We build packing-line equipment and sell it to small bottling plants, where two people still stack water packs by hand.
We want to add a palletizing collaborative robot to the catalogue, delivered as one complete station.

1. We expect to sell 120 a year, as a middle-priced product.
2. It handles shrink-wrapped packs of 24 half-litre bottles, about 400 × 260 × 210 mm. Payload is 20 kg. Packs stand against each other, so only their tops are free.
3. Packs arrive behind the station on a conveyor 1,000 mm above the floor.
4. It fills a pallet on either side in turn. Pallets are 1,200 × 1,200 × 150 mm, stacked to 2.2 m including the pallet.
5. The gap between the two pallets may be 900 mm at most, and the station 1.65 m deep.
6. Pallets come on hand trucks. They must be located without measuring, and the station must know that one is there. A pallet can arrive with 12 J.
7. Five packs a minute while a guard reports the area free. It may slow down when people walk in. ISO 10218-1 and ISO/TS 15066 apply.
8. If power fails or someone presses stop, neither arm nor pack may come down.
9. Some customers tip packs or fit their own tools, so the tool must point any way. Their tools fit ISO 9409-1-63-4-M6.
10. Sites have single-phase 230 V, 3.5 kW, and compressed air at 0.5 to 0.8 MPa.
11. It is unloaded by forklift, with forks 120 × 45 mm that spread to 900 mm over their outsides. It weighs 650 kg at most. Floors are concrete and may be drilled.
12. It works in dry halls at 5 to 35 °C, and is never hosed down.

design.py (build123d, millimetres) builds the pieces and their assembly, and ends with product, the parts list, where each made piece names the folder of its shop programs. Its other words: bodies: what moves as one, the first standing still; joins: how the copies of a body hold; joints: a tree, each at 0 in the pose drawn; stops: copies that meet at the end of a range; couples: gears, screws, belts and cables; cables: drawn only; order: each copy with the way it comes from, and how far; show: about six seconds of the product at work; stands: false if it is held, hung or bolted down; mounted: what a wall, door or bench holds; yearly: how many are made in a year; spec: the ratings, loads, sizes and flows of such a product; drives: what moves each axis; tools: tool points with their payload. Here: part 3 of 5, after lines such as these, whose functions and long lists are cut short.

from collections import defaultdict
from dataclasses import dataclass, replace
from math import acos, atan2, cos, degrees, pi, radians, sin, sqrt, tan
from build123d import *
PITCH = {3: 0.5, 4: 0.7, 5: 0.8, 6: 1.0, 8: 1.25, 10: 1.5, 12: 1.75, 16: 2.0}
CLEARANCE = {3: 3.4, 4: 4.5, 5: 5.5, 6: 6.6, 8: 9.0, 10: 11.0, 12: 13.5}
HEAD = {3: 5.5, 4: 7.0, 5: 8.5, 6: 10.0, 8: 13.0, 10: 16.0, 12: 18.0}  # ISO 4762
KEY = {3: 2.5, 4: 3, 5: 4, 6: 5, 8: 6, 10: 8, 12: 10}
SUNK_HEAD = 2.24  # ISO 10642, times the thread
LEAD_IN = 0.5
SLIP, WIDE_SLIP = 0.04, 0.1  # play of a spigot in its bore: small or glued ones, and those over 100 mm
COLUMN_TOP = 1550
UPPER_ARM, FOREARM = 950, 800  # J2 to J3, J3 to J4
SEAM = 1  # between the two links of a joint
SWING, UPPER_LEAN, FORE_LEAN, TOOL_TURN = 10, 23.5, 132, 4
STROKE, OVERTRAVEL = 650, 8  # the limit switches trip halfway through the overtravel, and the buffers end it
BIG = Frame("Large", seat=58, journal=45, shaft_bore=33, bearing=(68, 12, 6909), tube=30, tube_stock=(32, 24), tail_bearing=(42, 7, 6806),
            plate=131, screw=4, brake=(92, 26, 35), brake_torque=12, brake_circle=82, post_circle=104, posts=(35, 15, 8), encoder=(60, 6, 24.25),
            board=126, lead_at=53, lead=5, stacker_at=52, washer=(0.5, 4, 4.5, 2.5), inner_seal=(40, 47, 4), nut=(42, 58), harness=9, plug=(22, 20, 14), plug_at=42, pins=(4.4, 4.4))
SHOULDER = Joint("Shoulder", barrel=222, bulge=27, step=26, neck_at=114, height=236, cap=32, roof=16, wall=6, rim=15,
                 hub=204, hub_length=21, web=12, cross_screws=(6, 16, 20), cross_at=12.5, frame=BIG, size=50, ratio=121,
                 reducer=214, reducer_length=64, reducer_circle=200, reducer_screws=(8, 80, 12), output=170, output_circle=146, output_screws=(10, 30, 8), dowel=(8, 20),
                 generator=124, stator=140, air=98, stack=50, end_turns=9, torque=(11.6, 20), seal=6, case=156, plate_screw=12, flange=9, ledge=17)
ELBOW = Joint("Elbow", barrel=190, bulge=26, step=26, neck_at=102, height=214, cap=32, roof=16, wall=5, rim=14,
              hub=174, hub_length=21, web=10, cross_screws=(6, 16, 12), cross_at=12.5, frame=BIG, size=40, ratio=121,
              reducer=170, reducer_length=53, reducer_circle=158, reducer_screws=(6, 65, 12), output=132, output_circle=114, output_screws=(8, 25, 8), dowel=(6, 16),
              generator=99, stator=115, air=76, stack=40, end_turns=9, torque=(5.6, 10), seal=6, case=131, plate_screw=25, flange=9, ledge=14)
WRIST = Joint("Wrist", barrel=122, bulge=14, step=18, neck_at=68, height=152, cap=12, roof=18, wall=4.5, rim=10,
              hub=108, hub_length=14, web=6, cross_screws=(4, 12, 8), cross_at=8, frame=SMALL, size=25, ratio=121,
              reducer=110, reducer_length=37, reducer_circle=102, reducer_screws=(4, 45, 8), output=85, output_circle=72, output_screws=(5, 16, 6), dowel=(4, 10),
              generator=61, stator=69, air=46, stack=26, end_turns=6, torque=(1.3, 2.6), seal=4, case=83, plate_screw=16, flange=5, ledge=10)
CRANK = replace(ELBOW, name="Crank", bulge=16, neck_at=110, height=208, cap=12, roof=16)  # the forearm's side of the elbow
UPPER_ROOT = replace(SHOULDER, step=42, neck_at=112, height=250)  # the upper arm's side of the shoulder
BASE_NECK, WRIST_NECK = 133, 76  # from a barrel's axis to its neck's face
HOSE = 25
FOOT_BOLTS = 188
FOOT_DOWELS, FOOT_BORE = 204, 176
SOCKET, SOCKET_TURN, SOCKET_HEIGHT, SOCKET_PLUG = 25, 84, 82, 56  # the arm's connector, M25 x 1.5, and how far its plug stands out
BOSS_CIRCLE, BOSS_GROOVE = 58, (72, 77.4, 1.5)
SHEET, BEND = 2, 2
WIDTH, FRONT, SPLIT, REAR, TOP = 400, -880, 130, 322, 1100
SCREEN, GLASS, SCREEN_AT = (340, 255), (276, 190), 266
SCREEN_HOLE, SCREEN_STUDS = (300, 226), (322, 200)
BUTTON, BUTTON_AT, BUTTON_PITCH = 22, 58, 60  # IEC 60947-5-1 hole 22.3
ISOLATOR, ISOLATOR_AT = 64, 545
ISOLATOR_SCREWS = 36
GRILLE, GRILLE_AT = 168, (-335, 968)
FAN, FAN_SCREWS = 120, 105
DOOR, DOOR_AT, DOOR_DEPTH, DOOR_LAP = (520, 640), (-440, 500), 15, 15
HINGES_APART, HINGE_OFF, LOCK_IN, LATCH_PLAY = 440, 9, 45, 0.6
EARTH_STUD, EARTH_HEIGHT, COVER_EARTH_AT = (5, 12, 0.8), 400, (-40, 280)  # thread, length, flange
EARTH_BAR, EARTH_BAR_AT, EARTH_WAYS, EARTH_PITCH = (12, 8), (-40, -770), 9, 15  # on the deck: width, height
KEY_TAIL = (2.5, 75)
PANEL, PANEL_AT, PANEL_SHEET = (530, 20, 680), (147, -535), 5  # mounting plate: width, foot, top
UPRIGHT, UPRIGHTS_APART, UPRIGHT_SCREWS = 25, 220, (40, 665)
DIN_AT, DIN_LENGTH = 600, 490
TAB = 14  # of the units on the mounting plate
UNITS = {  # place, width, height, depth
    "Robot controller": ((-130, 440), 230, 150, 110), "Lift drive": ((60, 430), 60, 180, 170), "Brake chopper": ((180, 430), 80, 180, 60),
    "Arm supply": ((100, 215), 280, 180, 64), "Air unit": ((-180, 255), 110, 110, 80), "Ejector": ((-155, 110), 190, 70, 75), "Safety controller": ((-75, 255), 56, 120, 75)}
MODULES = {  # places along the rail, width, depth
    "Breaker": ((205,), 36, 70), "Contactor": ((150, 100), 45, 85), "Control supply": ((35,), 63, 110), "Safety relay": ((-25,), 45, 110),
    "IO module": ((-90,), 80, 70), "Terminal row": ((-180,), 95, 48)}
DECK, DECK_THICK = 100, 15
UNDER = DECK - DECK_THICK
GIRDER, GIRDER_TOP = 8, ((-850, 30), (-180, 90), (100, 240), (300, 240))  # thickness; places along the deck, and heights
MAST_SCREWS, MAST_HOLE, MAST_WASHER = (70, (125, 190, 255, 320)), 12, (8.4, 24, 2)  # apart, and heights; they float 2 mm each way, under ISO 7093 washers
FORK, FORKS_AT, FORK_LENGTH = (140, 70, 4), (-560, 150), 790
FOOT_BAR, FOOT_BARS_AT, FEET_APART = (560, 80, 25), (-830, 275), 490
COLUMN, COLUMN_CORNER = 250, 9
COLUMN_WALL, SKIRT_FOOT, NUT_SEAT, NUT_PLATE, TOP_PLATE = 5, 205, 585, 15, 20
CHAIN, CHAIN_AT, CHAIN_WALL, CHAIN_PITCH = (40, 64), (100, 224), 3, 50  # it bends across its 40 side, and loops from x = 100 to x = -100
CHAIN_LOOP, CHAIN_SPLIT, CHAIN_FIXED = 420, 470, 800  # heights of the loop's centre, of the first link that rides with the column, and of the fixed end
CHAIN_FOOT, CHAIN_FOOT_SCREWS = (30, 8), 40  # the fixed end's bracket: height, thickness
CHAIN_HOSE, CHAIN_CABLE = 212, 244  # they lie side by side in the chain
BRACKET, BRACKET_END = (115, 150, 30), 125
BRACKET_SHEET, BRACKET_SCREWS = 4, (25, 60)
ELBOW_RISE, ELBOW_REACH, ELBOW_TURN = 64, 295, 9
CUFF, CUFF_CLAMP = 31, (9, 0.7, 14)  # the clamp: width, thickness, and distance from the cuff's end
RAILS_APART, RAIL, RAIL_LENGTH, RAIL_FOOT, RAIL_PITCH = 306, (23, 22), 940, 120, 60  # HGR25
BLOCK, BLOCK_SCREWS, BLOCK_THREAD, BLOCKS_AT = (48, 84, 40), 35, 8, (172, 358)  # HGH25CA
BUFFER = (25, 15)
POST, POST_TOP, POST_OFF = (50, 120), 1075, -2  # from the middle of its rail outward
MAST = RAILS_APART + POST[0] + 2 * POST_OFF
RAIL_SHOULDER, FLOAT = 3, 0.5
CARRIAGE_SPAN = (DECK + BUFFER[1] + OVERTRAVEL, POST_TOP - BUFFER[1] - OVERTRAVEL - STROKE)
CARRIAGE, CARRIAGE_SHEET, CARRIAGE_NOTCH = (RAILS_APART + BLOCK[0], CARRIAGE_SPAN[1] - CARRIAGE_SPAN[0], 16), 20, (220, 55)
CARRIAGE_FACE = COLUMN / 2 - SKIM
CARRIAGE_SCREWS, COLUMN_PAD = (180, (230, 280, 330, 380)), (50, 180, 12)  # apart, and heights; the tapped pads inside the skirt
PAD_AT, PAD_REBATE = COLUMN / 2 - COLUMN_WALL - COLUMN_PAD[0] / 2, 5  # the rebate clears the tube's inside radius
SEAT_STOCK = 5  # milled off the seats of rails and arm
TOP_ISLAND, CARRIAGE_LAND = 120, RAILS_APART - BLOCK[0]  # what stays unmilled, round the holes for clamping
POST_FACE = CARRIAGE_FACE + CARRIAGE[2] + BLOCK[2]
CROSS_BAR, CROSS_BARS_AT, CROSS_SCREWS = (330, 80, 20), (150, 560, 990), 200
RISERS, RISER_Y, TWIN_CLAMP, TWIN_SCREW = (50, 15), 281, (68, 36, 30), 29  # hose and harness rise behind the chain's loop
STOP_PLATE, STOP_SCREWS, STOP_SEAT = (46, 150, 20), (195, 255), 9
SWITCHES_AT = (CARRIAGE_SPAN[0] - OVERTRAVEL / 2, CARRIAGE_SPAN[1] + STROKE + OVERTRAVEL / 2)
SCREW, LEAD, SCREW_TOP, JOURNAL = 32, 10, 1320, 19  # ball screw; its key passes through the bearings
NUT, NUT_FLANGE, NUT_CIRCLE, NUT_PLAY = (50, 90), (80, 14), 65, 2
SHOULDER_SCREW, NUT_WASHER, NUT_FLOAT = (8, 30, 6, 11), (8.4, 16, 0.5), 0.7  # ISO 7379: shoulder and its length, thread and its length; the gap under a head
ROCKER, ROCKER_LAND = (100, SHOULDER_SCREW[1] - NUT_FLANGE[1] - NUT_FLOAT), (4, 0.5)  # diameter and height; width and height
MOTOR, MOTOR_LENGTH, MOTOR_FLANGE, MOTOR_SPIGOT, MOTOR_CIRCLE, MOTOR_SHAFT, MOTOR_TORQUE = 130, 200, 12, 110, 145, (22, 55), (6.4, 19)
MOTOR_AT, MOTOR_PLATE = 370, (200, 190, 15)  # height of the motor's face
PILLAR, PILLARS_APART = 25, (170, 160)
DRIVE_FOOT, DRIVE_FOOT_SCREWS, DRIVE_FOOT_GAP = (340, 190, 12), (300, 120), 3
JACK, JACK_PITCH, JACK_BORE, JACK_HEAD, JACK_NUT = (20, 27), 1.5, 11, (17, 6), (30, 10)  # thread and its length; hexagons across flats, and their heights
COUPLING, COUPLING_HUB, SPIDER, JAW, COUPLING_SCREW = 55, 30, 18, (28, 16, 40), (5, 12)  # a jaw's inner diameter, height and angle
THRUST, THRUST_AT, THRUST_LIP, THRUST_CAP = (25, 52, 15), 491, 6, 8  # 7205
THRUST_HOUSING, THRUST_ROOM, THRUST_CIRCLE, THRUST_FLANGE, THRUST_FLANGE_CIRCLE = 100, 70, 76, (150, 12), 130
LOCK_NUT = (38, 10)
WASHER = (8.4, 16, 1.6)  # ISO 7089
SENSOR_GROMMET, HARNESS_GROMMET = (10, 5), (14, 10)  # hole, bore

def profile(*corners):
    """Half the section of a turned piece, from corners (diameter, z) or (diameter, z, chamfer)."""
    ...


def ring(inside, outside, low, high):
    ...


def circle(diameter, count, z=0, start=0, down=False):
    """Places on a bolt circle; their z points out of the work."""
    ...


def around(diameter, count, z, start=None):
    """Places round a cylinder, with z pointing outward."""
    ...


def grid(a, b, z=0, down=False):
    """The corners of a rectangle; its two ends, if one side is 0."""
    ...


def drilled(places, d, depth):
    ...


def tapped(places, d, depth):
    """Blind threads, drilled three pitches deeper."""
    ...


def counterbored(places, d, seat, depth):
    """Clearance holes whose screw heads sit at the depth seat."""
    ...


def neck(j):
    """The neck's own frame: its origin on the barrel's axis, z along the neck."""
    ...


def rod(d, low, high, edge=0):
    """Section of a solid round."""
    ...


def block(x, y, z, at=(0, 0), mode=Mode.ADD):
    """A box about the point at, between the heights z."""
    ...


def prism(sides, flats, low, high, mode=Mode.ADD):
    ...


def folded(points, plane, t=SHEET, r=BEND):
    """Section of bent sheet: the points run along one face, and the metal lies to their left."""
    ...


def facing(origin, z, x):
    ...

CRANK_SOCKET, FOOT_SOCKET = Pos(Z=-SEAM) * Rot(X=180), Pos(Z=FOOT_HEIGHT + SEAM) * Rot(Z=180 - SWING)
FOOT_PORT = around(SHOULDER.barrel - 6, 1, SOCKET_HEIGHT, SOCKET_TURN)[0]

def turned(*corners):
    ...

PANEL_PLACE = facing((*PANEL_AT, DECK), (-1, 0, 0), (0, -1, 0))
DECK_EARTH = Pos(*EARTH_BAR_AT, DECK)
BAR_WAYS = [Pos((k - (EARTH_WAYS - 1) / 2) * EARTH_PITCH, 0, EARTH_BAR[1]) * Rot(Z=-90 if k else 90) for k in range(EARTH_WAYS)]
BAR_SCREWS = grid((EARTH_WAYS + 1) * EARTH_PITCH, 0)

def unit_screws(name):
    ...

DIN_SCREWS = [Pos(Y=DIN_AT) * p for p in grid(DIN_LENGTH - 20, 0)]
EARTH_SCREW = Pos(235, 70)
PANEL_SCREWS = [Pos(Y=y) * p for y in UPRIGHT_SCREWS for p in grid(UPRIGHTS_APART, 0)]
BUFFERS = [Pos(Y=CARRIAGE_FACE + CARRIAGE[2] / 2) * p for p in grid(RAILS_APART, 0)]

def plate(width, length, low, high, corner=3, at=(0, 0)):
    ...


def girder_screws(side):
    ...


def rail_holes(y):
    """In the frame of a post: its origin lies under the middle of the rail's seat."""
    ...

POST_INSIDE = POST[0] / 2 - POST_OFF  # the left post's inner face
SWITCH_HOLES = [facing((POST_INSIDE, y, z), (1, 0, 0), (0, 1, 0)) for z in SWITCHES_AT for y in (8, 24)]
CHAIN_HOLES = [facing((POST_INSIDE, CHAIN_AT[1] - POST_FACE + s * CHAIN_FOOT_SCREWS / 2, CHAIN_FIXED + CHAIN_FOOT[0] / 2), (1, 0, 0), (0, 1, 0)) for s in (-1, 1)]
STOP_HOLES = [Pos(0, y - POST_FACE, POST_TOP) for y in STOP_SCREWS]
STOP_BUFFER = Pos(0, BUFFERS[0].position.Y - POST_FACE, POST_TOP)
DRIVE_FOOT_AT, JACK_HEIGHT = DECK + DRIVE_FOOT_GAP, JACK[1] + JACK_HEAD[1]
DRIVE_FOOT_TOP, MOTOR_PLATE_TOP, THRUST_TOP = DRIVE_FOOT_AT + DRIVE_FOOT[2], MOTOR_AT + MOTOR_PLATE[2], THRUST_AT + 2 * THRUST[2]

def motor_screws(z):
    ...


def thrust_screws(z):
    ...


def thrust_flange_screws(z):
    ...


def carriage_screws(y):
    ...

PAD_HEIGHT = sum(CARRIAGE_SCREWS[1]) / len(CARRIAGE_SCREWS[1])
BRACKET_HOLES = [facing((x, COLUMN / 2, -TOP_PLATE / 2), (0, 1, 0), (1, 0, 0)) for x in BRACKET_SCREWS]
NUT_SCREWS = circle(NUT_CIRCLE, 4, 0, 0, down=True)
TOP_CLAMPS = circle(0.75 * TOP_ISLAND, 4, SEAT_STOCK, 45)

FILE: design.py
def make_column_top():
    with BuildPart() as part:
        plate(COLUMN, COLUMN, -TOP_PLATE, 0, COLUMN_CORNER)
        revolve(rod(TOP_ISLAND, 0, SEAT_STOCK), Axis.Z)
        drilled(TOP_CLAMPS, CLEARANCE[6], TOP_PLATE + SEAT_STOCK)
        drilled(grid(FOOT_BOLTS, FOOT_BOLTS), 12, TOP_PLATE)
        drilled(grid(0, FOOT_DOWELS), 8, 10)
        tapped(BRACKET_HOLES, 6, 12)
    return part.part


def make_nut_plate():
    with BuildPart() as part:
        plate(COLUMN, COLUMN, 0, NUT_PLATE, COLUMN_CORNER)
        drilled([Pos(Z=NUT_PLATE)], NUT[0] + NUT_PLAY, NUT_PLATE)
        drilled(NUT_SCREWS, SHOULDER_SCREW[2], NUT_PLATE)
    return part.part


def rocker_blank():
    (d, height), bore = ROCKER, NUT[0] + NUT_PLAY
    return turned((bore, 0, 0.3), (d, 0, 0.3), (d, height, 0.3), (bore, height, 0.3))


def make_rocker_ring():
    """The nut plate rocks on its upper land, which lies along x, and the ball nut on its lower one, along y"""
    (d, height), (land, rise), blank = ROCKER, ROCKER_LAND, rocker_blank()
    with BuildPart() as part:
        add(blank)
        for side in (-1, 1):
            block(d, d, (height - rise, height), (0, side * (d + land) / 2), Mode.SUBTRACT)
            block(d, d, (0, rise), (side * (d + land) / 2, 0), Mode.SUBTRACT)
        drilled(circle(NUT_CIRCLE, 4, height, 45), CLEARANCE[SHOULDER_SCREW[0]], height)
    return part.part


CARRIAGE_PLACE = facing((0, CARRIAGE_FACE, CARRIAGE_SPAN[0]), (0, -1, 0), (1, 0, 0))
BLOCK_HOLES = [Pos(x, z - CARRIAGE_SPAN[0]) * p for x in (-RAILS_APART / 2, RAILS_APART / 2) for z in BLOCKS_AT for p in grid(BLOCK_SCREWS, BLOCK_SCREWS)]
CARRIAGE_HOLES = [CARRIAGE_PLACE.inverse() * p * Rot(X=180) for p in carriage_screws(CARRIAGE_FACE)]


def make_carriage_plate():
    width, height, t = CARRIAGE
    with BuildPart() as part:
        plate(width, height, -t, 0, 5, (0, height / 2))
        block(CARRIAGE_LAND - FLOAT, height, (-CARRIAGE_SHEET, -t), (-FLOAT / 2, height / 2))
        with BuildSketch():
            RectangleRounded(CARRIAGE_NOTCH[0], 2 * CARRIAGE_NOTCH[1], 15)
        extrude(amount=-CARRIAGE_SHEET, mode=Mode.SUBTRACT)
        drilled(BLOCK_HOLES, CLEARANCE[6], t)
        drilled(CARRIAGE_HOLES, CLEARANCE[8], CARRIAGE_SHEET)
    return part.part


BRACKET_TOP = 10  # above the column
CHAIN_SCREWS = [Pos(*CHAIN_AT) * p for p in grid(0, CHAIN[1] + 10, BRACKET_TOP)]


def make_chain_bracket():
    width, reach, drop = BRACKET
    back, t = COLUMN / 2, BRACKET_SHEET
    with BuildPart() as part:
        extrude(folded([(back + reach, BRACKET_TOP), (back, BRACKET_TOP), (back, BRACKET_TOP - drop)], Plane.YZ.offset(BRACKET_END - width), t, t), width, dir=(1, 0, 0))
        drilled([p * Pos(Z=t) for p in BRACKET_HOLES], CLEARANCE[6], t)
        drilled([Pos(CHAIN_AT[0], CHAIN_HOSE, BRACKET_TOP)], BUTTON + 0.3, t)
        drilled([Pos(CHAIN_AT[0], CHAIN_CABLE, BRACKET_TOP)], HARNESS_GROMMET[0], t)
        drilled(CHAIN_SCREWS, CLEARANCE[4], t)
    return part.part


# ================================================================ standard parts and bought units
def screw(standard, d, length):
    tip = [(0, -length), (d, -length, min(0.6, 0.12 * d))]
    if standard == "ISO4762":
        top, head = d, [(d, 0), (HEAD[d], 0), (HEAD[d], d, 0.1 * d)]
    elif standard == "ISO10642":
        top, head = 0, [(d, -0.62 * d), (SUNK_HEAD * d, 0)]
    else:
        top, head = 0.55 * d, [(d, 0), (1.75 * d, 0), (1.75 * d, 0.1 * d), (1.5 * d, 0.3 * d), (0.8 * d, 0.55 * d)]
    with BuildPart() as part:
        revolve(profile(*tip, *head, (0, top)), Axis.Z)
        prism(6, KEY[d] if standard == "ISO4762" else KEY[d] * 0.66, top - 0.45 * d, top, Mode.SUBTRACT)
    return part.part


def nut(d, flats, height):
    with BuildPart() as part:
        prism(6, flats, 0, height)
        drilled([Pos(Z=height)], d, height)
    return part.part


def pin(d, length):
    return turned((0, 0), (d, 0, d / 10), (d, length, d / 10), (0, length))


def set_screw(d, length):
    with BuildPart() as part:
        revolve(profile((0, -length), (d, -length, 0.12 * d), (d, 0), (0, 0)), Axis.Z)
        prism(6, d / 2, -0.6 * d, 0, Mode.SUBTRACT)
    return part.part


def panel_part(*head, body=44):
    """A head on an M22 neck, with its contacts behind."""
    return turned((0, -body), (18, -body), (18, -14), (BUTTON, -14), (BUTTON, 0), *head)


def push_button():
    return panel_part((25, 0), (25, 1), (22, 2.5), (17, 2.5), (17, 2), (16, 2), (16, 3), (0, 3))


def stop_button():
    return panel_part((28, 0), (28, 4), (18, 4), (18, 14), (32, 14), (32, 19), (26, 23), (0, 24))


def guard_socket():
    """Keyed, for an M12 x 1 plug to IEC 61076-2-101"""
    return panel_part((27, 0), (27, 4, 1), (12, 4), (12, -6), (0, -6), body=24)


def bridging_plug():
    return turned((0, -4), (12, -4, 0.5), (12, 4), (15, 4), (15, 26, 2), (0, 26))


def selector():
    with BuildPart() as part:
        add(panel_part((30, 0), (30, 9, 2), (0, 9)))
        block(7, 28, (9, 23))
        fillet(part.edges().group_by(Axis.Z)[-1], 2)
    return part.part


def keys():
    """The door's two keys, hung on the stop button, with the tail of the tie that binds them."""
    with BuildPart() as part:
        with BuildSketch():
            with Locations((0, -4)):
                Circle(19.6)
                Circle(18.05, mode=Mode.SUBTRACT)
            for turn in (-30, 14):
                with Locations(Rot(Z=turn) * Pos(Y=-32)):
                    Circle(10.5)
                    with Locations((0, -22)):
                        Rectangle(7, 32)
            with Locations(Rot(Z=-16) * Pos(Y=-23 - KEY_TAIL[1] / 2)):
                Rectangle(*KEY_TAIL)
        extrude(amount=2)
    return part.part


def lamp_base():
    return panel_part((52, 0), (52, 19, 1), (0, 19), body=24)


def lamp_dome():
    with BuildPart() as part:
        with Locations((0, 0, 19)):
            Sphere(24, arc_size1=0, align=(Align.CENTER, Align.CENTER, Align.MIN))
    return part.part


def screen():
    with BuildPart() as part:
        plate(*SCREEN, 0, 4, 3)
        block(*GLASS, (3, 4), mode=Mode.SUBTRACT)
        plate(SCREEN_HOLE[0] - 2, SCREEN_HOLE[1] - 2, -45, 0, 4)
        with Locations(*grid(*SCREEN_STUDS, -5)):
            Cylinder(2, 10)
    return part.part


def screen_glass():
    with BuildPart() as part:
        block(*GLASS, (3, 4))
    return part.part


def isolator_plate():
    with BuildPart() as part:
        plate(ISOLATOR, ISOLATOR, 0, 10, 5)
        drilled([Pos(Z=10)], 12, 10)
        counterbored(grid(ISOLATOR_SCREWS, ISOLATOR_SCREWS, 10), 4, 5, 10)
    return part.part


def isolator_knob():
    with BuildPart() as part:
        revolve(profile((0, -SHEET), (11.8, -SHEET), (11.8, 10), (48, 10), (46, 20, 2), (0, 20)), Axis.Z)
        block(9, 50, (20, 38))
        fillet(part.edges().group_by(Axis.Z)[-1], 3)
    return part.part


def isolator_body():
    with BuildPart() as part:
        plate(52, 64, -SHEET - 58, -SHEET, 4)
        drilled(grid(ISOLATOR_SCREWS, ISOLATOR_SCREWS, -SHEET), 4, 12)
    return part.part


def grille():
    with BuildPart() as part:
        plate(GRILLE, GRILLE, 0, 12, 6)
        with Locations(*[Pos(0, k * 9 - 4.5, 12) for k in range(-7, 9)]):
            Box(GRILLE - 20, 4, 8, mode=Mode.SUBTRACT)
        drilled([Rot(X=180)], FAN - 4, 8.5)
        drilled(grid(FAN_SCREWS, FAN_SCREWS, down=True), 4, 7.5)
    return part.part


def fan():
    with BuildPart() as part:
        plate(FAN, FAN, -SHEET - 38, -SHEET, 5)
        revolve(ring(50, FAN - 4, -SHEET - 38, -SHEET), Axis.Z, mode=Mode.SUBTRACT)
        with Locations(*[p * Rot(X=40) for p in circle(83, 5, -SHEET - 19)]):
            Box(36, 30, 2)
        drilled(grid(FAN_SCREWS, FAN_SCREWS, -SHEET), CLEARANCE[4], 38)
    return part.part


def hinge_half(upper):
    """Weld-on hinge along y; the lower half's fin points to -z, the upper one's to +x."""
    with BuildPart() as part:
        with Locations(Pos(Y=20.25 if upper else -19.75) * Rot(X=90)):
            Cylinder(6, 40 - 0.5 * upper)
        if upper:
            block(HINGE_OFF, 39.5, (-2, 2), (HINGE_OFF / 2, 20.25))
        else:
            block(4, 40, (-HINGE_OFF, 0), (0, -19.75))
        with Locations(Pos(Y=12) * Rot(X=90)):
            Cylinder(3.55 if upper else 3.5, 24, mode=Mode.SUBTRACT if upper else Mode.ADD)
    return part.part


def lock_body():
    return turned((10, -14), (BUTTON, -14), (BUTTON, 0), (28, 0), (28, 3, 1.5), (10, 3))


TONGUE_AT = -DOOR_DEPTH - SHEET - LATCH_PLAY  # behind the wall
BARREL_END = Pos(Z=TONGUE_AT - 2.5) * Rot(X=180)


def lock_barrel():
    with BuildPart() as part:
        revolve(profile((0, TONGUE_AT), (16, TONGUE_AT), (16, -14.05), (9.9, -14.05), (9.9, 3.05), (14, 3.05), (14, 4), (0, 4)), Axis.Z)
        block(8, 8, (TONGUE_AT - 2.5, TONGUE_AT))
        drilled([BARREL_END], 6, 9)
        block(1.6, 7, (-4, 4), mode=Mode.SUBTRACT)
    return part.part

def lock_tongue():
    with BuildPart() as part:
        plate(LOCK_IN + 5, 18, TONGUE_AT - 3, TONGUE_AT, 4, (LOCK_IN / 2 - 6.5, 0))
        chamfer(part.edges().group_by(Axis.Z)[-1], 1)  # leads it in behind the wall
        block(8.1, 8.1, (TONGUE_AT - 3, TONGUE_AT), mode=Mode.SUBTRACT)
    return part.part


def gland(thread, bore, reach=10):
    with BuildPart() as part:
        prism(6, thread + 4, 0, 6)
        revolve(profile((0, -reach), (thread, -reach), (thread, 6), (thread + 2, 6), (thread + 2, 24, 4), (0, 24)), Axis.Z)
        drilled([Pos(Z=24)], bore, 24 + reach)
    return part.part


def tool_socket():
    return turned((0, -10), (8, -10), (8, 0), (11, 0), (11, 3, 0.5), (6, 3), (6, -3), (0, -3))


def grommet(hole, bore, t):
    return turned((bore, -t - 1.5), (hole, -t - 1.5), (hole + 1.5, -t), (hole, -t), (hole, 0), (hole + 4, 0), (hole + 4, 1.5), (bore, 1.5))


def pallet_sensor():
    return turned((0, -26), (12, -26), (12, -0.5, 0.5), (0, -0.5))


def unit(name):
    """A cased unit with a fixing tab above and below, and a row of terminals or ports."""
    (x, y), width, height, depth = UNITS[name]
    with BuildPart() as part:
        block(width, height + 2 * TAB, (0, 2), (x, y))
        plate(width, height, 2, depth, 3, (x, y))
        block(width - 16, 12, (depth - 8, depth), (x, y + height / 2 - 6), Mode.SUBTRACT)
        with Locations(*[(x, y - k * 9, depth) for k in range(-1, int(height / 22))]):
            Box(width - 24, 3, 4, mode=Mode.SUBTRACT)
        drilled([p * Pos(Z=2) for p in unit_screws(name)], CLEARANCE[5], 2)
    return part.part


def earth_lug():
    with BuildPart() as part:
        revolve(ring(5.3, 11, 0, 1), Axis.Z)
        block(14, 5, (0, 1), (-10, 0))
        block(8, 5, (0, 5), (-13, 0))
    return part.part


def earth_bar():
    width, height = EARTH_BAR
    with BuildPart() as part:
        block((EARTH_WAYS + 2) * EARTH_PITCH, width, (0, height))
        drilled(BAR_WAYS, 5, height)
        drilled([p * Pos(Z=height) for p in BAR_SCREWS], CLEARANCE[5], height)
    return part.part


def weld_stud():
    d, length, flange = EARTH_STUD
    return turned((0, 0), (d + 1.5, 0), (d + 1.5, flange), (d, flange), (d, length, 0.5), (0, length))


def din_rail():
    """TS 35 x 7.5 to EN 60715."""
    with BuildPart() as part:
        block(DIN_LENGTH, 27, (0, 7.5))
        block(DIN_LENGTH, 35, (6.5, 7.5))
        block(DIN_LENGTH, 25, (1, 7.5), mode=Mode.SUBTRACT)
        drilled(grid(DIN_LENGTH - 20, 0, 1), CLEARANCE[5], 1)
    return part.part


def module(name):
    """Its two claws spring over the rail's lips."""
    _, width, depth = MODULES[name]
    with BuildPart() as part:
        block(width, 90, (3, depth * 0.65))
        block(width, 46, (3, depth))
        block(width, 35, (6.5, 7.5), mode=Mode.SUBTRACT)
        block(width, 34, (3, 6.5), mode=Mode.SUBTRACT)
    return part.part


def levelling_foot():
    """Bolt-down foot; its lug takes the floor anchor."""
    with BuildPart() as part:
        revolve(profile((0, 0), (80, 0), (80, 8), (34, 20), (16, 20), (16, 105, 1), (0, 105)), Axis.Z)
        plate(70, 40, 0, 6, 15, (45, 0))
        drilled([Pos(62, 0, 6)], 14, 6)
    return part.part


def rail_section(play):
    (w, h), waist = RAIL, 3
    half = [(w / 2 + play, 0), (w / 2 + play, -7), (w / 2 - waist + play, -10), (w / 2 - waist + play, -14), (w / 2 + play, -17), (w / 2 + play, -h - play)]
    with BuildSketch() as sketch:
        with BuildLine():
            Polyline(*half, *[(-x, y) for x, y in reversed(half)], close=True)
        make_face()
    return sketch.sketch


def rail():
    with BuildPart() as part:
        extrude(Pos(Z=RAIL_FOOT) * rail_section(0), RAIL_LENGTH, dir=(0, 0, 1))
        counterbored(rail_holes(-RAIL[1]), 6, 9, RAIL[1])
    return part.part


BLOCK_THREADS = [facing((0, -BLOCK[2], 0), (0, -1, 0), (1, 0, 0)) * p for p in grid(BLOCK_SCREWS, BLOCK_SCREWS)]


def guide_block():
    width, length, height = BLOCK
    with BuildPart() as part:
        block(width, height - 5.5, (-length / 2, length / 2), (0, -height / 2 - 2.75))
        extrude(rail_section(0.04), length, both=True, mode=Mode.SUBTRACT)
        drilled(BLOCK_THREADS, 6, BLOCK_THREAD)
    return part.part


def buffer():
    return turned((0, -9), (6, -9), (6, 0), (BUFFER[0], 0), (BUFFER[0], BUFFER[1], 2), (0, BUFFER[1]))


def limit_switch():
    """Inductive: it sees the carriage plate's edge pass, 5 mm away, and is never touched."""
    with BuildPart() as part:
        block(32, 18, (0, 16))
        block(63, 18, (3, 16), (-15.5, 0))
        drilled([Pos(x, 0, 16) for x in (-8, 8)], CLEARANCE[3], 16)
    return part.part


def keyed(shaft, low, high, mode=Mode.ADD):
    block(6, 6, (low, high), (shaft / 2 - 0.5, 0), mode)


ROCKER_AT = NUT_SEAT - ROCKER[1]
NUT_FOOT = ROCKER_AT - NUT_FLANGE[1]
SPIDER_AT = MOTOR_AT + MOTOR_SHAFT[1]
SCREW_FOOT = SPIDER_AT + SPIDER
SCREW_THREAD = SCREW_FOOT + COUPLING_HUB  # where the lock nut's thread begins


def ball_screw():
    with BuildPart() as part:
        revolve(profile((0, SCREW_FOOT), (JOURNAL, SCREW_FOOT, 1), (JOURNAL, SCREW_THREAD), (THRUST[0], SCREW_THREAD, 0.5), (THRUST[0], THRUST_TOP), (SCREW, THRUST_TOP), (SCREW, SCREW_TOP, 2), (0, SCREW_TOP)), Axis.Z)
        keyed(JOURNAL, SCREW_FOOT + 2, SCREW_THREAD - 4)
    return part.part


def ball_nut():
    with BuildPart() as part:
        revolve(profile((SCREW + 0.1, NUT_FOOT), (NUT_FLANGE[0], NUT_FOOT), (NUT_FLANGE[0], ROCKER_AT), (NUT[0], ROCKER_AT), (NUT[0], NUT_FOOT + NUT[1], 1), (SCREW + 0.1, NUT_FOOT + NUT[1])), Axis.Z)
        drilled([Pos(Z=NUT_FOOT) * p for p in NUT_SCREWS], CLEARANCE[8], NUT_FLANGE[1])
    return part.part


def shoulder_screw():
    d, length, thread, reach = SHOULDER_SCREW
    with BuildPart() as part:
        revolve(profile((0, -length - reach), (thread, -length - reach, 0.6), (thread, -length), (d, -length), (d, 0), (HEAD[d], 0), (HEAD[d], 5.5, 0.6), (0, 5.5)), Axis.Z)
        prism(6, d / 2, 2.2, 5.5, Mode.SUBTRACT)
    return part.part


def jack_screw():
    with BuildPart() as part:
        revolve(rod(JACK[0], 0, JACK[1], 1), Axis.Z)
        prism(6, JACK_HEAD[0], JACK[1], JACK_HEIGHT)
        drilled([Pos(Z=JACK_HEIGHT)], JACK_BORE, JACK_HEIGHT)
    return part.part


def lock_nut():
    d, height = LOCK_NUT
    return turned((THRUST[0], 0), (d, 0, 1), (d, height - 3), (d - 6, height), (THRUST[0], height))


def opposite_key(diameter):
    """On the line of a coupling hub's set screw."""
    return around(diameter, 1, -COUPLING_HUB / 2, 180)


def sectors(section, count, angle, start):
    for k in range(count):
        revolve(Rot(Z=start + k * 360 / count - angle / 2) * section, Axis.Z, angle)


def coupling_hub(bore):
    """The motor's has a set screw; the screw's is shut in between a shoulder and the spider."""
    inner, height, angle = JAW
    with BuildPart() as part:
        revolve(ring(bore, COUPLING, -COUPLING_HUB, 0), Axis.Z)
        sectors(ring(inner, COUPLING, 0, height), 3, angle, 30)
        keyed(bore, -COUPLING_HUB, 0, Mode.SUBTRACT)
        if bore != JOURNAL:
            drilled(opposite_key(COUPLING), COUPLING_SCREW[0], COUPLING / 2)
    return part.part


def spider():
    inner, _, angle = JAW
    with BuildPart() as part:
        revolve(ring(inner / 2, inner - 1, 0, SPIDER), Axis.Z)
        sectors(ring(inner - 2, COUPLING, 0, SPIDER), 6, 60 - angle, 0)
    return part.part


MOTOR_PLUGS = Pos(0, -MOTOR / 2 - 16, 14 - MOTOR_LENGTH)


def lift_motor():
    """130 frame, shaft up, with brake and absolute encoder."""
    with BuildPart() as part:
        block(MOTOR, MOTOR, (-MOTOR_LENGTH, -MOTOR_FLANGE))
        chamfer(part.edges().filter_by(Axis.Z), 40)
        plate(MOTOR, MOTOR, -MOTOR_FLANGE, 0, 5)
        revolve(rod(MOTOR_SPIGOT - SLIP, -1, 5, LEAD_IN), Axis.Z)
        with Locations(MOTOR_PLUGS * Pos(Y=8)):
            Box(40, 16, 24)
        drilled(motor_screws(-MOTOR_FLANGE), CLEARANCE[8], MOTOR_FLANGE)
        drilled([Pos(Z=5)], MOTOR_SHAFT[0] + 0.1, 65)
    return part.part


def lift_motor_shaft():
    d, length = MOTOR_SHAFT
    with BuildPart() as part:
        revolve(rod(d, -59.9, length, 0.5), Axis.Z)
        keyed(d, length - COUPLING_HUB + 2, length - 2)
    return part.part


def chain_section(at, inset=0, wall=CHAIN_WALL):
    with BuildSketch(Plane.XY.offset(at[1])) as sketch:
        with Locations((at[0], CHAIN_AT[1])):
            Rectangle(*[size - 2 * inset for size in CHAIN])
            Rectangle(*[size - 2 * (inset + wall) for size in CHAIN], mode=Mode.SUBTRACT)
    return sketch.sketch


def chain_gaps(places):
    """Between the links' cross bars."""
    with Locations(*places):
        Box(CHAIN[0] + 4, CHAIN[1] - 14, CHAIN_PITCH / 2, mode=Mode.SUBTRACT)


CHAIN_TOP = COLUMN_TOP + BRACKET_TOP - BRACKET_SHEET


def cable_chain():
    """The run that rides with the column."""
    x, y = CHAIN_AT
    with BuildPart() as part:
        extrude(chain_section((x, CHAIN_SPLIT)), CHAIN_TOP - CHAIN_SPLIT)
        extrude(chain_section((x, CHAIN_SPLIT), wall=2 * CHAIN_WALL), CHAIN_WALL)
        extrude(chain_section((x, CHAIN_SPLIT), CHAIN_WALL + 0.05, CHAIN_WALL - 0.05), -3 * OVERTRAVEL)
        chain_gaps([Pos(x, y, z) for z in range(CHAIN_TOP - CHAIN_PITCH, CHAIN_SPLIT + CHAIN_PITCH // 2, -CHAIN_PITCH)])
        for s in (-1, 1):
            block(16, 11, (CHAIN_TOP - 8, CHAIN_TOP), (x, y + s * (CHAIN[1] / 2 + 4.5)))
        drilled([Pos(Z=COLUMN_TOP - BRACKET_SHEET) * p for p in CHAIN_SCREWS], 4, 8)
    return part.part


POST_PLACES = [Pos(Y=POST_FACE) * p for p in grid(RAILS_APART, 0)]


def chain_loop():
    """The loop, which rises by half the stroke, and the run up to the end bracket on the left post"""
    (x, y), (height, t), links = CHAIN_AT, CHAIN_FOOT, round(pi * CHAIN_AT[0] / CHAIN_PITCH)
    with BuildPart() as part:
        revolve(chain_section((x, CHAIN_LOOP)), Axis((0, 0, CHAIN_LOOP), (0, 1, 0)), 180)
        extrude(chain_section((x, CHAIN_LOOP)), CHAIN_SPLIT - OVERTRAVEL - 2 - CHAIN_LOOP)
        extrude(chain_section((-x, CHAIN_LOOP)), CHAIN_FIXED - CHAIN_LOOP)
        chain_gaps([Pos(0, y, CHAIN_LOOP) * Rot(Y=(k + 0.5) * 180 / links) * Pos(X=x) for k in range(links)] + [Pos(-x, y, z) for z in range(CHAIN_FIXED - CHAIN_PITCH, CHAIN_LOOP, -CHAIN_PITCH)])
        block(t, CHAIN[1], (CHAIN_FIXED - height, CHAIN_FIXED + height), (POST_INSIDE - RAILS_APART / 2 + t / 2, y))
        counterbored([POST_PLACES[0] * p * Pos(Z=t) for p in CHAIN_HOLES], 5, t / 2, t)
    return part.part


TWIN_PLACE = facing((TWIN_SCREW, POST_FACE + POST[1] - TWIN_CLAMP[1], CROSS_BARS_AT[1]), (0, -1, 0), (1, 0, 0))


def twin_clamp():
    width, depth, height = TWIN_CLAMP
    with BuildPart() as part:
        block(width, depth, (CROSS_BARS_AT[1] - height / 2, CROSS_BARS_AT[1] + height / 2), (width / 2 + 2, POST_FACE + POST[1] - depth / 2))
        for x, d in zip(RISERS, (HOSE, BIG.harness)):
            drilled([Pos(x, RISER_Y, CROSS_BARS_AT[1] + height / 2)], d + 0.2, height)
        counterbored([TWIN_PLACE], 6, 7, depth)
    return part.part


def column_elbow():
    """Bulkhead elbow with a long rubber cuff that grips the hose and eases its bend; it lies along -y."""
    rise = ELBOW_RISE - BRACKET_TOP
    with BuildPart() as part:
        revolve(profile((0, -16), (BUTTON, -16), (BUTTON, 0), (32, 0), (32, rise + 15, 7), (0, rise + 15)), Axis.Z)
        with Locations(Pos(0, -ELBOW_REACH / 2, rise) * Rot(X=90)):
            Cylinder(CUFF / 2, ELBOW_REACH)
        drilled([Pos(Z=rise + 8)], 17, rise + 24)
        drilled([Pos(0, -ELBOW_REACH, rise) * Rot(X=90)], 17, ELBOW_REACH)
    return part.part


def cuff_clamp():
    width, t, _ = CUFF_CLAMP
    with BuildPart() as part:
        revolve(ring(CUFF, CUFF + 2 * t, -width / 2, width / 2), Axis.Z)
        with Locations((0, -CUFF / 2 - 4)):
            Box(12, 7.4, width)
            Cylinder(3, 20, rotation=(0, 90, 0))
    return part.part


def base_socket():
    """Its thread is M25 x 1.5"""
    with BuildPart() as part:
        prism(6, SOCKET + 4, 0, 4)
        revolve(profile((0, -10), (SOCKET, -10), (SOCKET, 4), (SOCKET - 3, 4), (SOCKET - 3, 20, 0.5), (0, 20)), Axis.Z)
        drilled([Pos(Z=-10) * Rot(X=180)], BIG.harness + 0.5, 4)
    return part.part


def base_plug():
    """Keyed, and locked by its ring"""
    return turned((0, 20), (SOCKET - 2.9, 20), (SOCKET - 2.9, 6), (SOCKET + 3, 6, 1), (SOCKET + 3, 26, 1), (SOCKET - 2, 26), (SOCKET - 2, SOCKET_PLUG, 4), (0, SOCKET_PLUG))


def o_ring():
    inner = BOSS_GROOVE[0]
    with BuildPart() as part:
        with BuildSketch(Plane.XZ):
            with Locations((inner / 2 + 1, 0)):
                Circle(1)
        revolve(axis=Axis.Z)
    return part.part


# ================================================================ where every copy stands, what it moves with, and when it goes in
# Screws of the arm, the lift and the gripper go in with medium thread locker. Welds are MIG.
PIECES, PLACES, BODIES = {}, defaultdict(list), defaultdict(list)
JOINS, ORDER, JOINTS, COUPLES, DRIVES, CABLES = [], [], [], [], [], []
WHITE, GREY, BLACK, STEEL, ALUMINIUM = "#d2d4d2 paint", "#b9bbb2 paint", "#1c1d20 paint", "steel", "aluminium"
HOME, UP, DOWN = Location(), Vector(0, 0, 1), Vector(0, 0, -1)


def made(name, material, finish, **more):
    PIECES[name] = {"folder": name.lower().replace(" ", "_"), "material": material, "finish": finish, **more}
    return name


def bought(name, what, finish=None, grams=None, material=None, threads=None, **more):
    words = {"finish": finish, "grams": grams, "material": material, "threads": threads}
    PIECES[name] = {"bought": what, **{k: v for k, v in words.items() if v}, **more}
    return name


def xyz(v):
    return [round(c, 4) for c in v]


def way(place):
    return place.z_axis.direction


def female(places, d, depth, pitch=None):
    return [{"male": False, "d": d, "pitch": pitch or PITCH[d], "from": xyz(p.position), "to": xyz((p * Pos(Z=-depth)).position)} for p in places]


def male(places, d, length, pitch=None):
    return [{**t, "male": True} for t in female(places, d, length, pitch)]


def put(piece, body, *places):
    """Places copies, and gives their names."""
    names = [f"{piece}-{len(PLACES[piece]) + k + 1}" for k in range(len(places))]
    PLACES[piece] += places
    BODIES[body] += names
    return names


def step(names, come=None, travel=0, **more):
    return [{"put": names, **({"from": xyz(come), "travel": travel} if come else {}), **more}]


def group(name, steps):
    ORDER.append({"group": name, "steps": steps})
    return ["@" + name]


def join(kind, first, *others):
    JOINS.extend([a, b, kind] for names in others for a in first for b in names)


def fit(piece, body, places, travel, back=1):
    """Copies that each go in along their own z; those that come the same way share a step."""
    ways = defaultdict(list)
    for name, place in zip(put(piece, body, *places), places):
        ways[tuple(xyz(way(place) * back))].append(name)
    return [s for come, names in ways.items() for s in step(names, come, travel)]


def screws(d, length, body, places, standard="ISO4762", travel=0):
    kind = {"ISO4762": "Screw", "ISO10642": "Countersunk screw", "ISO7380": "Button screw"}[standard]
    return fit(bought(f"{kind} M{d}x{length}", f"{standard} M{d}x{length}"), body, places, travel or length + d)


def set_screws(size, body, places):
    return fit(bought("Set screw M{}x{}".format(*size), "ISO4026 M{}x{}".format(*size)), body, places, 2 * size[1] + 5)


def dowel(size, body, place, held):
    name = put(bought(f"Dowel {size[0]}x{size[1]}", f"ISO2338 {size[0]}x{size[1]}"), body, place * Pos(Z=-size[1] / 2))
    join("press", name, held)
    return step(name, way(place), size[1])


def locator(size, body, place, held):
    name = put(bought(f"Diamond pin {size[0]}x{size[1]}", f"diamond locating pin {size[0]} x {size[1]}, hardened, shank ground to p6", STEEL), body, place)
    join("press", name, held)
    return step(name, way(place), size[1])


def bearing(number, sizes, inner_body, outer_body, place):
    what = f"{'angular contact' if number > 7000 else 'sealed'} ball bearing {number}, {sizes[0]} x {sizes[1]} x {sizes[2]}"
    return [put(bought(f"Bearing {number} {part}", what, STEEL), body, place) for part, body in (("inner", inner_body), ("outer", outer_body))]


def panel_nut(body, place, travel=60, t=SHEET):
    name = bought("Panel nut", "panel nut M22 x 1.5", "brass", 9, threads=female([Pos(Z=5)], BUTTON, 5, 1.5))
    return fit(name, body, [place * Pos(Z=-t) * Rot(Y=180, Z=30)], travel)


def lug(body, *places):
    return fit(bought("Earth lug", "earth ring lug M5, toothed", "brass"), body, places, 15)


def earth_stud(body, sheet, place):
    d, length, flange = EARTH_STUD
    stud = put(bought("Earth stud", f"weld stud M{d} x {length}", "copper", material="mild steel S235", threads=male([Pos(Z=length)], d, length - flange)), body, place)
    join("weld", sheet, stud)
    return step(stud, way(place), 15)


def stud_lug(body, place):
    flange = EARTH_STUD[2]
    return lug(body, place * Pos(Z=flange)) + fit(bought("Nut M5", "ISO4032 M5"), body, [place * Pos(Z=flange + 1)], 15)


NECK_THREAD = male([HOME], BUTTON, 14, 1.5)


def cable(d, finish, *points):
    CABLES.append({"d": d, "finish": finish, "through": [[body, xyz(Vector(at)), xyz(Vector(along).normalized())] for body, at, along in points]})


def spot(body, frame, at, along):
    """A cable's point, given in a piece's frame."""
    return body, (frame * Pos(*at)).position, (frame * Pos(*along)).position - frame.position


def back(points):
    return [(body, at, Vector(along) * -1) for body, at, along in reversed(points)]


# ---------------------------------------------------------------- the arm's frames
ACROSS, AHEAD = Vector(cos(radians(SWING)), -sin(radians(SWING))), Vector(sin(radians(SWING)), cos(radians(SWING)))
ALONG_UPPER, ALONG_FORE = (AHEAD * sin(radians(a)) + UP * cos(radians(a)) for a in (UPPER_LEAN, FORE_LEAN))


def beyond(frame, j, reach):
    """A frame on a housing's neck."""
    return frame * neck(j) * Pos(Z=reach)


def housing_at(centre, j, cap_way, neck_way):
    return facing(centre - cap_way * j.neck_at, cap_way, neck_way)


FOOT_PLACE = Pos(Z=COLUMN_TOP)
J1 = FOOT_PLACE * FOOT_SOCKET
SHOULDER_POINT = beyond(J1, SHOULDER, BASE_NECK + SEAM + UPPER_ROOT.neck_at).position
J2 = housing_at(SHOULDER_POINT, UPPER_ROOT, -ACROSS, ALONG_UPPER)
J3 = housing_at(SHOULDER_POINT + ALONG_UPPER * UPPER_ARM, ELBOW, -ACROSS, -ALONG_UPPER)
CRANK_POINT = J3.position + ACROSS * (SEAM + CRANK.neck_at)
CRANK_PLACE = housing_at(CRANK_POINT, CRANK, ACROSS, ALONG_FORE)
ELBOW_SOCKET = CRANK_PLACE * CRANK_SOCKET
WRIST_OFFSET = WRIST.neck_at + SEAM + WRIST_NECK
WRIST_POINT = CRANK_POINT + ALONG_FORE * FOREARM
J4 = housing_at(WRIST_POINT, WRIST, ACROSS, -ALONG_FORE)
J5 = housing_at(WRIST_POINT - ACROSS * WRIST_OFFSET, WRIST, -AHEAD, ACROSS)
J6 = housing_at(WRIST_POINT + (AHEAD - ACROSS) * WRIST_OFFSET, WRIST, UP, -AHEAD)
TOOL = Pos(J6.position) * Rot(Z=TOOL_TURN)


# ---------------------------------------------------------------- base, lift and column
def build_mast():
    """Posts and cross bars are welded into a flat ladder, which is milled and tapped as one. It takes rails, blocks and carriage on the bench."""
    steel, frame, (left, right) = "mild steel S235", "frame", POST_PLACES
    posts = put(made("Left post", steel, GREY), frame, left) + put(made("Right post", steel, GREY), frame, right)
    ties = put(made("Cross bar", steel, GREY), frame, *[facing((0, REAR - SHEET, z), (0, 1, 0), (1, 0, 0)) for z in CROSS_BARS_AT])
    join("weld", posts, ties)
    rails = put(bought("Rail", "linear rail HGR25, 940 long", STEEL, 3000), frame, *POST_PLACES)
    steps = step(ties[:1]) + step(posts, (0, -1, 0), 40) + step(ties[1:], (0, 1, 0), 40)
    steps += step(rails, (0, -1, 0), 40) + screws(6, 25, frame, [at * p for at in POST_PLACES for p in rail_holes(9 - RAIL[1])], travel=60)
    bought("Guide block", "linear guide block HGH25CA", STEEL, 510, threads=female(BLOCK_THREADS, 6, BLOCK_THREAD))
    steps += step(put("Guide block", "column", *[at * Pos(Z=z) for at in POST_PLACES for z in BLOCKS_AT]), DOWN, BLOCKS_AT[1])
    steps += step(put(made("Carriage plate", steel, "blackened steel"), "column", CARRIAGE_PLACE), (0, -1, 0), 30) + screws(6, 22, "column", [CARRIAGE_PLACE * p for p in BLOCK_HOLES])
    bought("Limit switch", "inductive limit switch 24 V, range 8 mm", "yellow plastic", 45)
    steps += fit("Limit switch", frame, [left * facing((POST_INSIDE, 16, z), (1, 0, 0), (0, 1, 0)) for z in SWITCHES_AT], 20) + screws(3, 22, frame, [left * p * Pos(Z=16) for p in SWITCH_HOLES])
    return group("mast", steps)


def build_column():
    """The column with the whole drive hung in it, so that screw, bearings and motor are in line before it goes into the frame."""
    steel, frame, body, spin = "mild steel S235", "frame", "column", "lift screw"
    skirt, tube = (put(made(name, steel, BLACK), body, HOME) for name in ("Column skirt", "Column tube"))
    pads = put(made("Column pad", steel, BLACK), body, *[facing((s * PAD_AT, COLUMN / 2 - COLUMN_WALL, PAD_HEIGHT), (0, 1, 0), (s, 0, 0)) for s in (-1, 1)])
    seat, top = put(made("Nut plate", steel, BLACK), body, Pos(Z=NUT_SEAT)), put(made("Column top", steel, BLACK), body, FOOT_PLACE)
    join("weld", skirt, pads, seat)
    join("weld", tube, seat, top)
    steps = step(skirt) + step(pads, DOWN, COLUMN_PAD[1] + 20) + step(seat, UP, 30) + step(tube, UP, 30) + step(top, UP, 30)
    spindle = "ball screw 32 x 10 with flanged nut, C5"
    ball = put(bought("Ball screw", spindle, STEEL, 5200, threads=male([Pos(Z=THRUST_AT)], THRUST[0], THRUST_AT - SCREW_THREAD, 1.5)), spin, HOME)
    runner = put(bought("Ball nut", spindle, STEEL, 950), body, HOME)
    rocker = put(made("Rocker ring", "steel C45", "blackened steel"), body, Pos(Z=ROCKER_AT) * Rot(Z=45))
    steps += step(group("ball screw", step(ball + runner) + step(rocker, UP, SCREW_TOP)), DOWN, SCREW_TOP)
    (d, length, thread, reach), flange = SHOULDER_SCREW, [Pos(Z=NUT_FOOT) * p for p in NUT_SCREWS]
    bought("Shoulder screw", f"socket shoulder screw ISO 7379, {d} x {length}, M{thread}", "blackened steel", 19, threads=male([Pos(Z=-length)], thread, reach))
    steps += fit(bought("Wave washer M8", "DIN137 M8"), body, flange, 10) + fit("Shoulder screw", body, [p * Pos(Z=NUT_FLOAT) for p in flange], length + reach + 5)

    stand = step(put(made("Motor plate", steel, "zinc steel"), frame, HOME)) + fit(made("Thrust housing", "aluminium 6061-T6", ALUMINIUM), frame, [HOME], 20)
    stand += screws(8, 25, frame, thrust_flange_screws(MOTOR_PLATE_TOP + THRUST_FLANGE[1]))
    for k in range(2):
        inner, outer = bearing(7205, THRUST, spin, frame, Pos(Z=THRUST_AT + k * THRUST[2]))
        stand += step(inner + outer, UP, 40)
    stand += fit(made("Thrust cap", "steel C45", "blackened steel"), frame, [HOME], 20) + screws(6, 20, frame, thrust_screws(THRUST_TOP + THRUST_CAP))
    stand += fit(made("Pillar", "steel C45", "blackened steel"), frame, grid(*PILLARS_APART, DRIVE_FOOT_TOP), 20, -1) + screws(8, 25, frame, grid(*PILLARS_APART, MOTOR_PLATE_TOP))
    steps += step(group("thrust bearing", stand), DOWN, NUT_SEAT)
    bought("Lock nut", "self-locking shaft nut M25 x 1.5", "blackened steel", 35, threads=female([Pos(Z=LOCK_NUT[1])], THRUST[0], LOCK_NUT[1], 1.5))
    steps += fit("Lock nut", spin, [Pos(Z=THRUST_AT - LOCK_NUT[1])], NUT_SEAT, -1)

    bore, size = MOTOR_SHAFT[0], COUPLING_SCREW
    jaws = f"jaw coupling {COUPLING} across, 60 N m, bores {bore} and {JOURNAL} with keyways"
    bought("Motor hub", jaws, STEEL, 520, threads=female(opposite_key(COUPLING), size[0], (COUPLING - bore) / 2))
    steps += fit(bought("Screw hub", jaws, STEEL, 540), spin, [Pos(Z=SCREW_FOOT) * Rot(X=180)], NUT_SEAT)
    servo, at, low = "AC servo motor 230 V 1 kW, 1500 rpm, with 24 V brake of 12 N m and absolute encoder", Pos(Z=MOTOR_AT), Pos(Z=SPIDER_AT)
    motor, shaft = put(bought("Lift motor", servo, "black paint", 8100), frame, at), put(bought("Lift motor shaft", servo, STEEL, 400), spin, at)
    drive = step(motor + shaft) + fit("Motor hub", spin, [low], 40) + set_screws(size, spin, [low * p for p in opposite_key(bore + 2 * size[1])])
    drive += fit(bought("Coupling spider", jaws, "red rubber", 18, "TPU"), spin, [low], 30)
    steps += step(group("lift motor", drive), DOWN, MOTOR_AT) + screws(8, 25, frame, motor_screws(MOTOR_AT - MOTOR_FLANGE))
    bought("Jack screw", f"hollow levelling screw M{JACK[0]} x {JACK_PITCH}, bore {JACK_BORE}", "zinc steel", 50, threads=male([Pos(Z=JACK[1])], *JACK, JACK_PITCH))
    foot = step(put(made("Drive foot", steel, "zinc steel"), frame, HOME)) + fit("Jack screw", frame, grid(*DRIVE_FOOT_SCREWS, DECK), 30)
    foot += fit(bought("Jack nut", f"ISO4035 M{JACK[0]}x{JACK_PITCH}"), frame, grid(*DRIVE_FOOT_SCREWS, DRIVE_FOOT_TOP), 30)
    steps += step(group("drive foot", foot), DOWN, 40) + screws(8, 25, frame, grid(*PILLARS_APART, DRIVE_FOOT_AT + 0.2, down=True), "ISO10642")

    JOINTS.extend([{"name": "lift", "type": "slide", "on": frame, "moves": body, "at": [0, 0, NUT_SEAT], "axis": [0, 0, 1], "range": [-OVERTRAVEL, STROKE + OVERTRAVEL]},
                   {"name": spin, "type": "hinge", "on": frame, "moves": spin, "at": [0, 0, THRUST_AT], "axis": [0, 0, 1]}])
    COUPLES.append({"follows": spin, "drive": "lift", "ratio": -360 / LEAD, "between": ball + runner, "unit": True})
    thrust = 0.85 * 2000 * pi / LEAD
    DRIVES.append({"joint": "lift", "by": motor + shaft, "rated": round(thrust * MOTOR_TORQUE[0], -1), "peak": round(thrust * MOTOR_TORQUE[1], -2), "speed": 200, "brake": True})
    return group("column", steps)

def build_lift():
    steel, frame = "mild steel S235", "frame"
    base = put(made("Base plate", steel, GREY), frame, HOME)
    forks = put(made("Fork tube", steel, GREY), frame, *[Pos(0, y, UNDER - FORK[1] / 2) for y in FORKS_AT])
    bars = put(made("Foot bar", steel, GREY), frame, *[Pos(0, y, UNDER) for y in FOOT_BARS_AT])
    girders = put(made("Right girder", steel, GREY), frame, HOME) + put(made("Left girder", steel, GREY), frame, HOME)
    uprights = put(made("Upright", steel, GREY), frame, *[PANEL_PLACE * p for p in grid(UPRIGHTS_APART, 0, -PANEL_SHEET)])
    strips = put(made("Lift strip", steel, GREY), frame, *[Pos(0, y, UNDER - FORK[2]) for y in FORKS_AT])
    join("weld", base, forks, bars, girders, uprights)
    for tube, strip in zip(forks, strips):
        join("weld", [tube], [strip])
    steps = step(base) + step(forks + bars, DOWN, 80) + step(strips, (1, 0, 0), FORK_LENGTH) + step(uprights, UP, 40) + step(girders, UP, 40)
    steps += fit(bought("Earth bar", f"earth terminal bar, {EARTH_WAYS} ways M5", "brass", 115, threads=female(BAR_WAYS, 5, EARTH_BAR[1])), frame, [DECK_EARTH], 20)
    steps += screws(5, 20, frame, [DECK_EARTH * p * Pos(Z=EARTH_BAR[1]) for p in BAR_SCREWS])
    steps += lug(frame, *[DECK_EARTH * p for p in BAR_WAYS]) + screws(5, 8, frame, [DECK_EARTH * p * Pos(Z=1) for p in BAR_WAYS])
    bought("Levelling foot", "bolt-down levelling foot M16, 80 across", "zinc steel", 620, threads=male([Pos(Z=105)], 16, 85))
    feet = [Pos(s * FEET_APART / 2, y) * Rot(Z=turn) for y, turn in zip(FOOT_BARS_AT, (-90, 90)) for s in (-1, 1)]
    steps += fit("Levelling foot", frame, feet, 60, -1) + fit(bought("Nut M16", "ISO4032 M16"), frame, [p * Pos(Z=UNDER) for p in feet], 30)
    bought("Buffer", "rubber buffer 25 x 15, M6 stud", "black rubber", 18, "rubber", male([HOME], 6, 9))
    steps += fit("Buffer", frame, [Pos(Z=DECK) * p for p in BUFFERS], 20)

    steps += step(build_mast(), UP, GIRDER_TOP[-1][1] + 20)
    steps += step(put(made("Mast shim", steel, "zinc steel"), frame, *[facing((s * MAST / 2, POST_FACE + POST[1] / 2, 0), (s, 0, 0), (0, s, 0)) for s in (1, -1)]), (0, 1, 0), POST[1])
    bolts = girder_screws(1) + girder_screws(-1)
    steps += fit(bought("Wide washer M8", "plain washer ISO 7093, {} x {} x {}".format(*MAST_WASHER), "zinc steel", 6), frame, bolts, 10)
    steps += screws(8, 30, frame, [p * Pos(Z=MAST_WASHER[2]) for p in bolts], "ISO7380")
    steps += step(build_column(), UP, POST_TOP) + screws(8, 40, "column", carriage_screws(CARRIAGE_FACE + CARRIAGE_SHEET))
    clamps = grid(*DRIVE_FOOT_SCREWS, DECK + JACK_HEIGHT)
    steps += fit(bought("Washer M8", "ISO7089 M8"), frame, clamps, 10) + screws(8, 45, frame, [p * Pos(Z=WASHER[2]) for p in clamps])
    steps += fit(made("Stop plate", steel, "zinc steel"), frame, POST_PLACES, 20) + screws(8, 25, frame, [at * p * Pos(Z=STOP_PLATE[2] - STOP_SEAT) for at in POST_PLACES for p in STOP_HOLES])
    steps += fit("Buffer", frame, [at * STOP_BUFFER * Rot(X=180) for at in POST_PLACES], 20)
    return step(group("pedestal", steps))


COLUMN_ELBOW = FOOT_PLACE * Pos(CHAIN_AT[0], CHAIN_HOSE, BRACKET_TOP) * Rot(Z=ELBOW_TURN)
BASE_CONNECTOR = f"keyed circular hybrid connector M{SOCKET}, 2 + 5 poles, 70 A"


def build_chain():
    """From behind, before the rear cover goes on."""
    frame, body, top = "frame", "column", FOOT_PLACE
    order = step(put(bought("Twin clamp", f"twin pipe clamp {HOSE} and {BIG.harness}", "black plastic", 40), frame, HOME), path=[[0, 0, 100], [0, 100, 0]])
    order += step(screws(6, 40, frame, [TWIN_PLACE * Pos(Z=-7)])[0]["put"], path=[[0, -50, 0], [0, 0, 100], [0, 150, 0]])
    chain, lugs = f"energy chain 58 x 34 inside, R{CHAIN_AT[0]}, with both end brackets", female([top * Pos(Z=-BRACKET_SHEET) * p for p in CHAIN_SCREWS], 4, 8)
    links = put(bought("Cable chain", chain, "black plastic", 1200, threads=lugs), body, HOME) + put(bought("Chain loop", chain, "black plastic", 800), frame, HOME)
    order += step(links, in_place="threaded")
    order += step(screws(5, 16, frame, [POST_PLACES[0] * p * Pos(Z=CHAIN_FOOT[1] / 2) for p in CHAIN_HOLES])[0]["put"], path=[[40, 0, 0], [0, 150, 0]])
    steps = step(put(made("Chain bracket", "mild steel S235", BLACK), body, top))
    steps += fit(bought("Harness grommet", "rubber grommet {} x {}".format(*HARNESS_GROMMET), "black rubber", 2, "rubber"), body, [top * Pos(CHAIN_AT[0], CHAIN_CABLE, BRACKET_TOP)], 10)
    elbow = put(bought("Column elbow", "bulkhead hose elbow M22 x 1.5 with clamping cuffs", "black plastic", 180, threads=male([HOME], BUTTON, 16, 1.5)), body, COLUMN_ELBOW)
    bought("Cuff clamp", "worm-drive hose clamp 25 to 40", "stainless steel", 18, "stainless steel 304")
    clamp = put("Cuff clamp", body, COLUMN_ELBOW * Pos(0, CUFF_CLAMP[2] - ELBOW_REACH, ELBOW_RISE - BRACKET_TOP) * Rot(X=90))
    join("clamp", clamp, elbow)
    steps += step(elbow, UP, 25) + panel_nut(body, COLUMN_ELBOW * Rot(Z=-ELBOW_TURN), 30, BRACKET_SHEET) + step(clamp, -COLUMN_ELBOW.y_axis.direction, 30)
    order += step(group("chain bracket", steps), UP, 60)
    order += screws(4, 12, body, [top * p for p in CHAIN_SCREWS]) + screws(6, 14, body, [top * p * Pos(Z=BRACKET_SHEET) for p in BRACKET_HOLES])
    return order + fit(bought("Base plug", BASE_CONNECTOR, "nickel", 90), body, [top * FOOT_PORT], 16)


# ---------------------------------------------------------------- cabinet
ELECTRICS = {  # what it is, finish, grams
    "Robot controller": ("robot motion controller 24 V 40 W, EtherCAT and CAN FD", "dark grey paint", 2200),
    "Lift drive": ("AC servo drive 230 V 1 kW with safe torque off, safe position and torque feedback, and brake output", "black plastic", 1400),
    "Brake chopper": ("shunt regulator 48 V with 300 W resistor and cut-out", ALUMINIUM, 1100),
    "Arm supply": ("power supply 230 V to 48 V, 3 kW, 62 A, short-circuit proof", ALUMINIUM, 4000),
    "Air unit": ("air filter and regulator with piped drain and bistable 24 V valve, 0.5 to 0.8 MPa, 600 L/min", "light grey plastic", 900),
    "Ejector": ("multistage vacuum ejector, 100 L/min at -60 kPa on 400 L/min of air, with filter, vent valve, exhaust port and 24 V vacuum switch", ALUMINIUM, 1000),
    "Safety controller": ("two-channel robot safety controller 24 V 8 W, PL d, with protective-stop and reduced-speed inputs, speed, zone and force monitoring of 7 axes, and 2 safe contacts", "yellow plastic", 550),
    "Breaker": ("two-pole circuit breaker C20, 230 V", "white plastic", 240),
    "Contactor": ("contactor 25 A, 24 V coil, with mirror contact", "light grey plastic", 480),
    "Control supply": ("rail power supply 230 V to 24 V, 240 W", ALUMINIUM, 1000),
    "Safety relay": ("two-channel safety relay 24 V with manual reset, 2 instant contacts and 4 delayed by 0.5 s", "yellow plastic", 370),
    "IO module": ("EtherCAT module 24 V, 16 inputs and 16 outputs", "dark grey plastic", 260),
    "Terminal row": ("terminal blocks to 16 mm2, with earth terminal and three fuses, 2 A and 6 A", "grey plastic", 290)}


def build_electrics():
    frame, at = "frame", PANEL_PLACE
    steps = step(put(made("Mounting plate", "mild steel S235", "zinc steel"), frame, at))
    for name in UNITS:
        steps += fit(bought(name, *ELECTRICS[name]), frame, [at], 20) + screws(5, 8, frame, [at * p * Pos(Z=2) for p in unit_screws(name)])
    din = put(bought("DIN rail", f"DIN rail TS35 x 7.5, {DIN_LENGTH} long", "zinc steel", 160), frame, at * Pos(Y=DIN_AT))
    steps += step(din, way(at), 20) + lug(frame, at * EARTH_SCREW)
    steps += screws(5, 8, frame, [at * p * Pos(Z=1) for p in [*DIN_SCREWS, EARTH_SCREW]])
    for name, (places, _, _) in MODULES.items():
        copies = put(bought(name, *ELECTRICS[name]), frame, *[at * Pos(x, DIN_AT) for x in places])
        join("snap", din, copies)
        steps += step(copies, way(at), 20)
    return step(group("mounting plate", steps), way(at), 40) + screws(8, 20, frame, [at * p for p in PANEL_SCREWS])
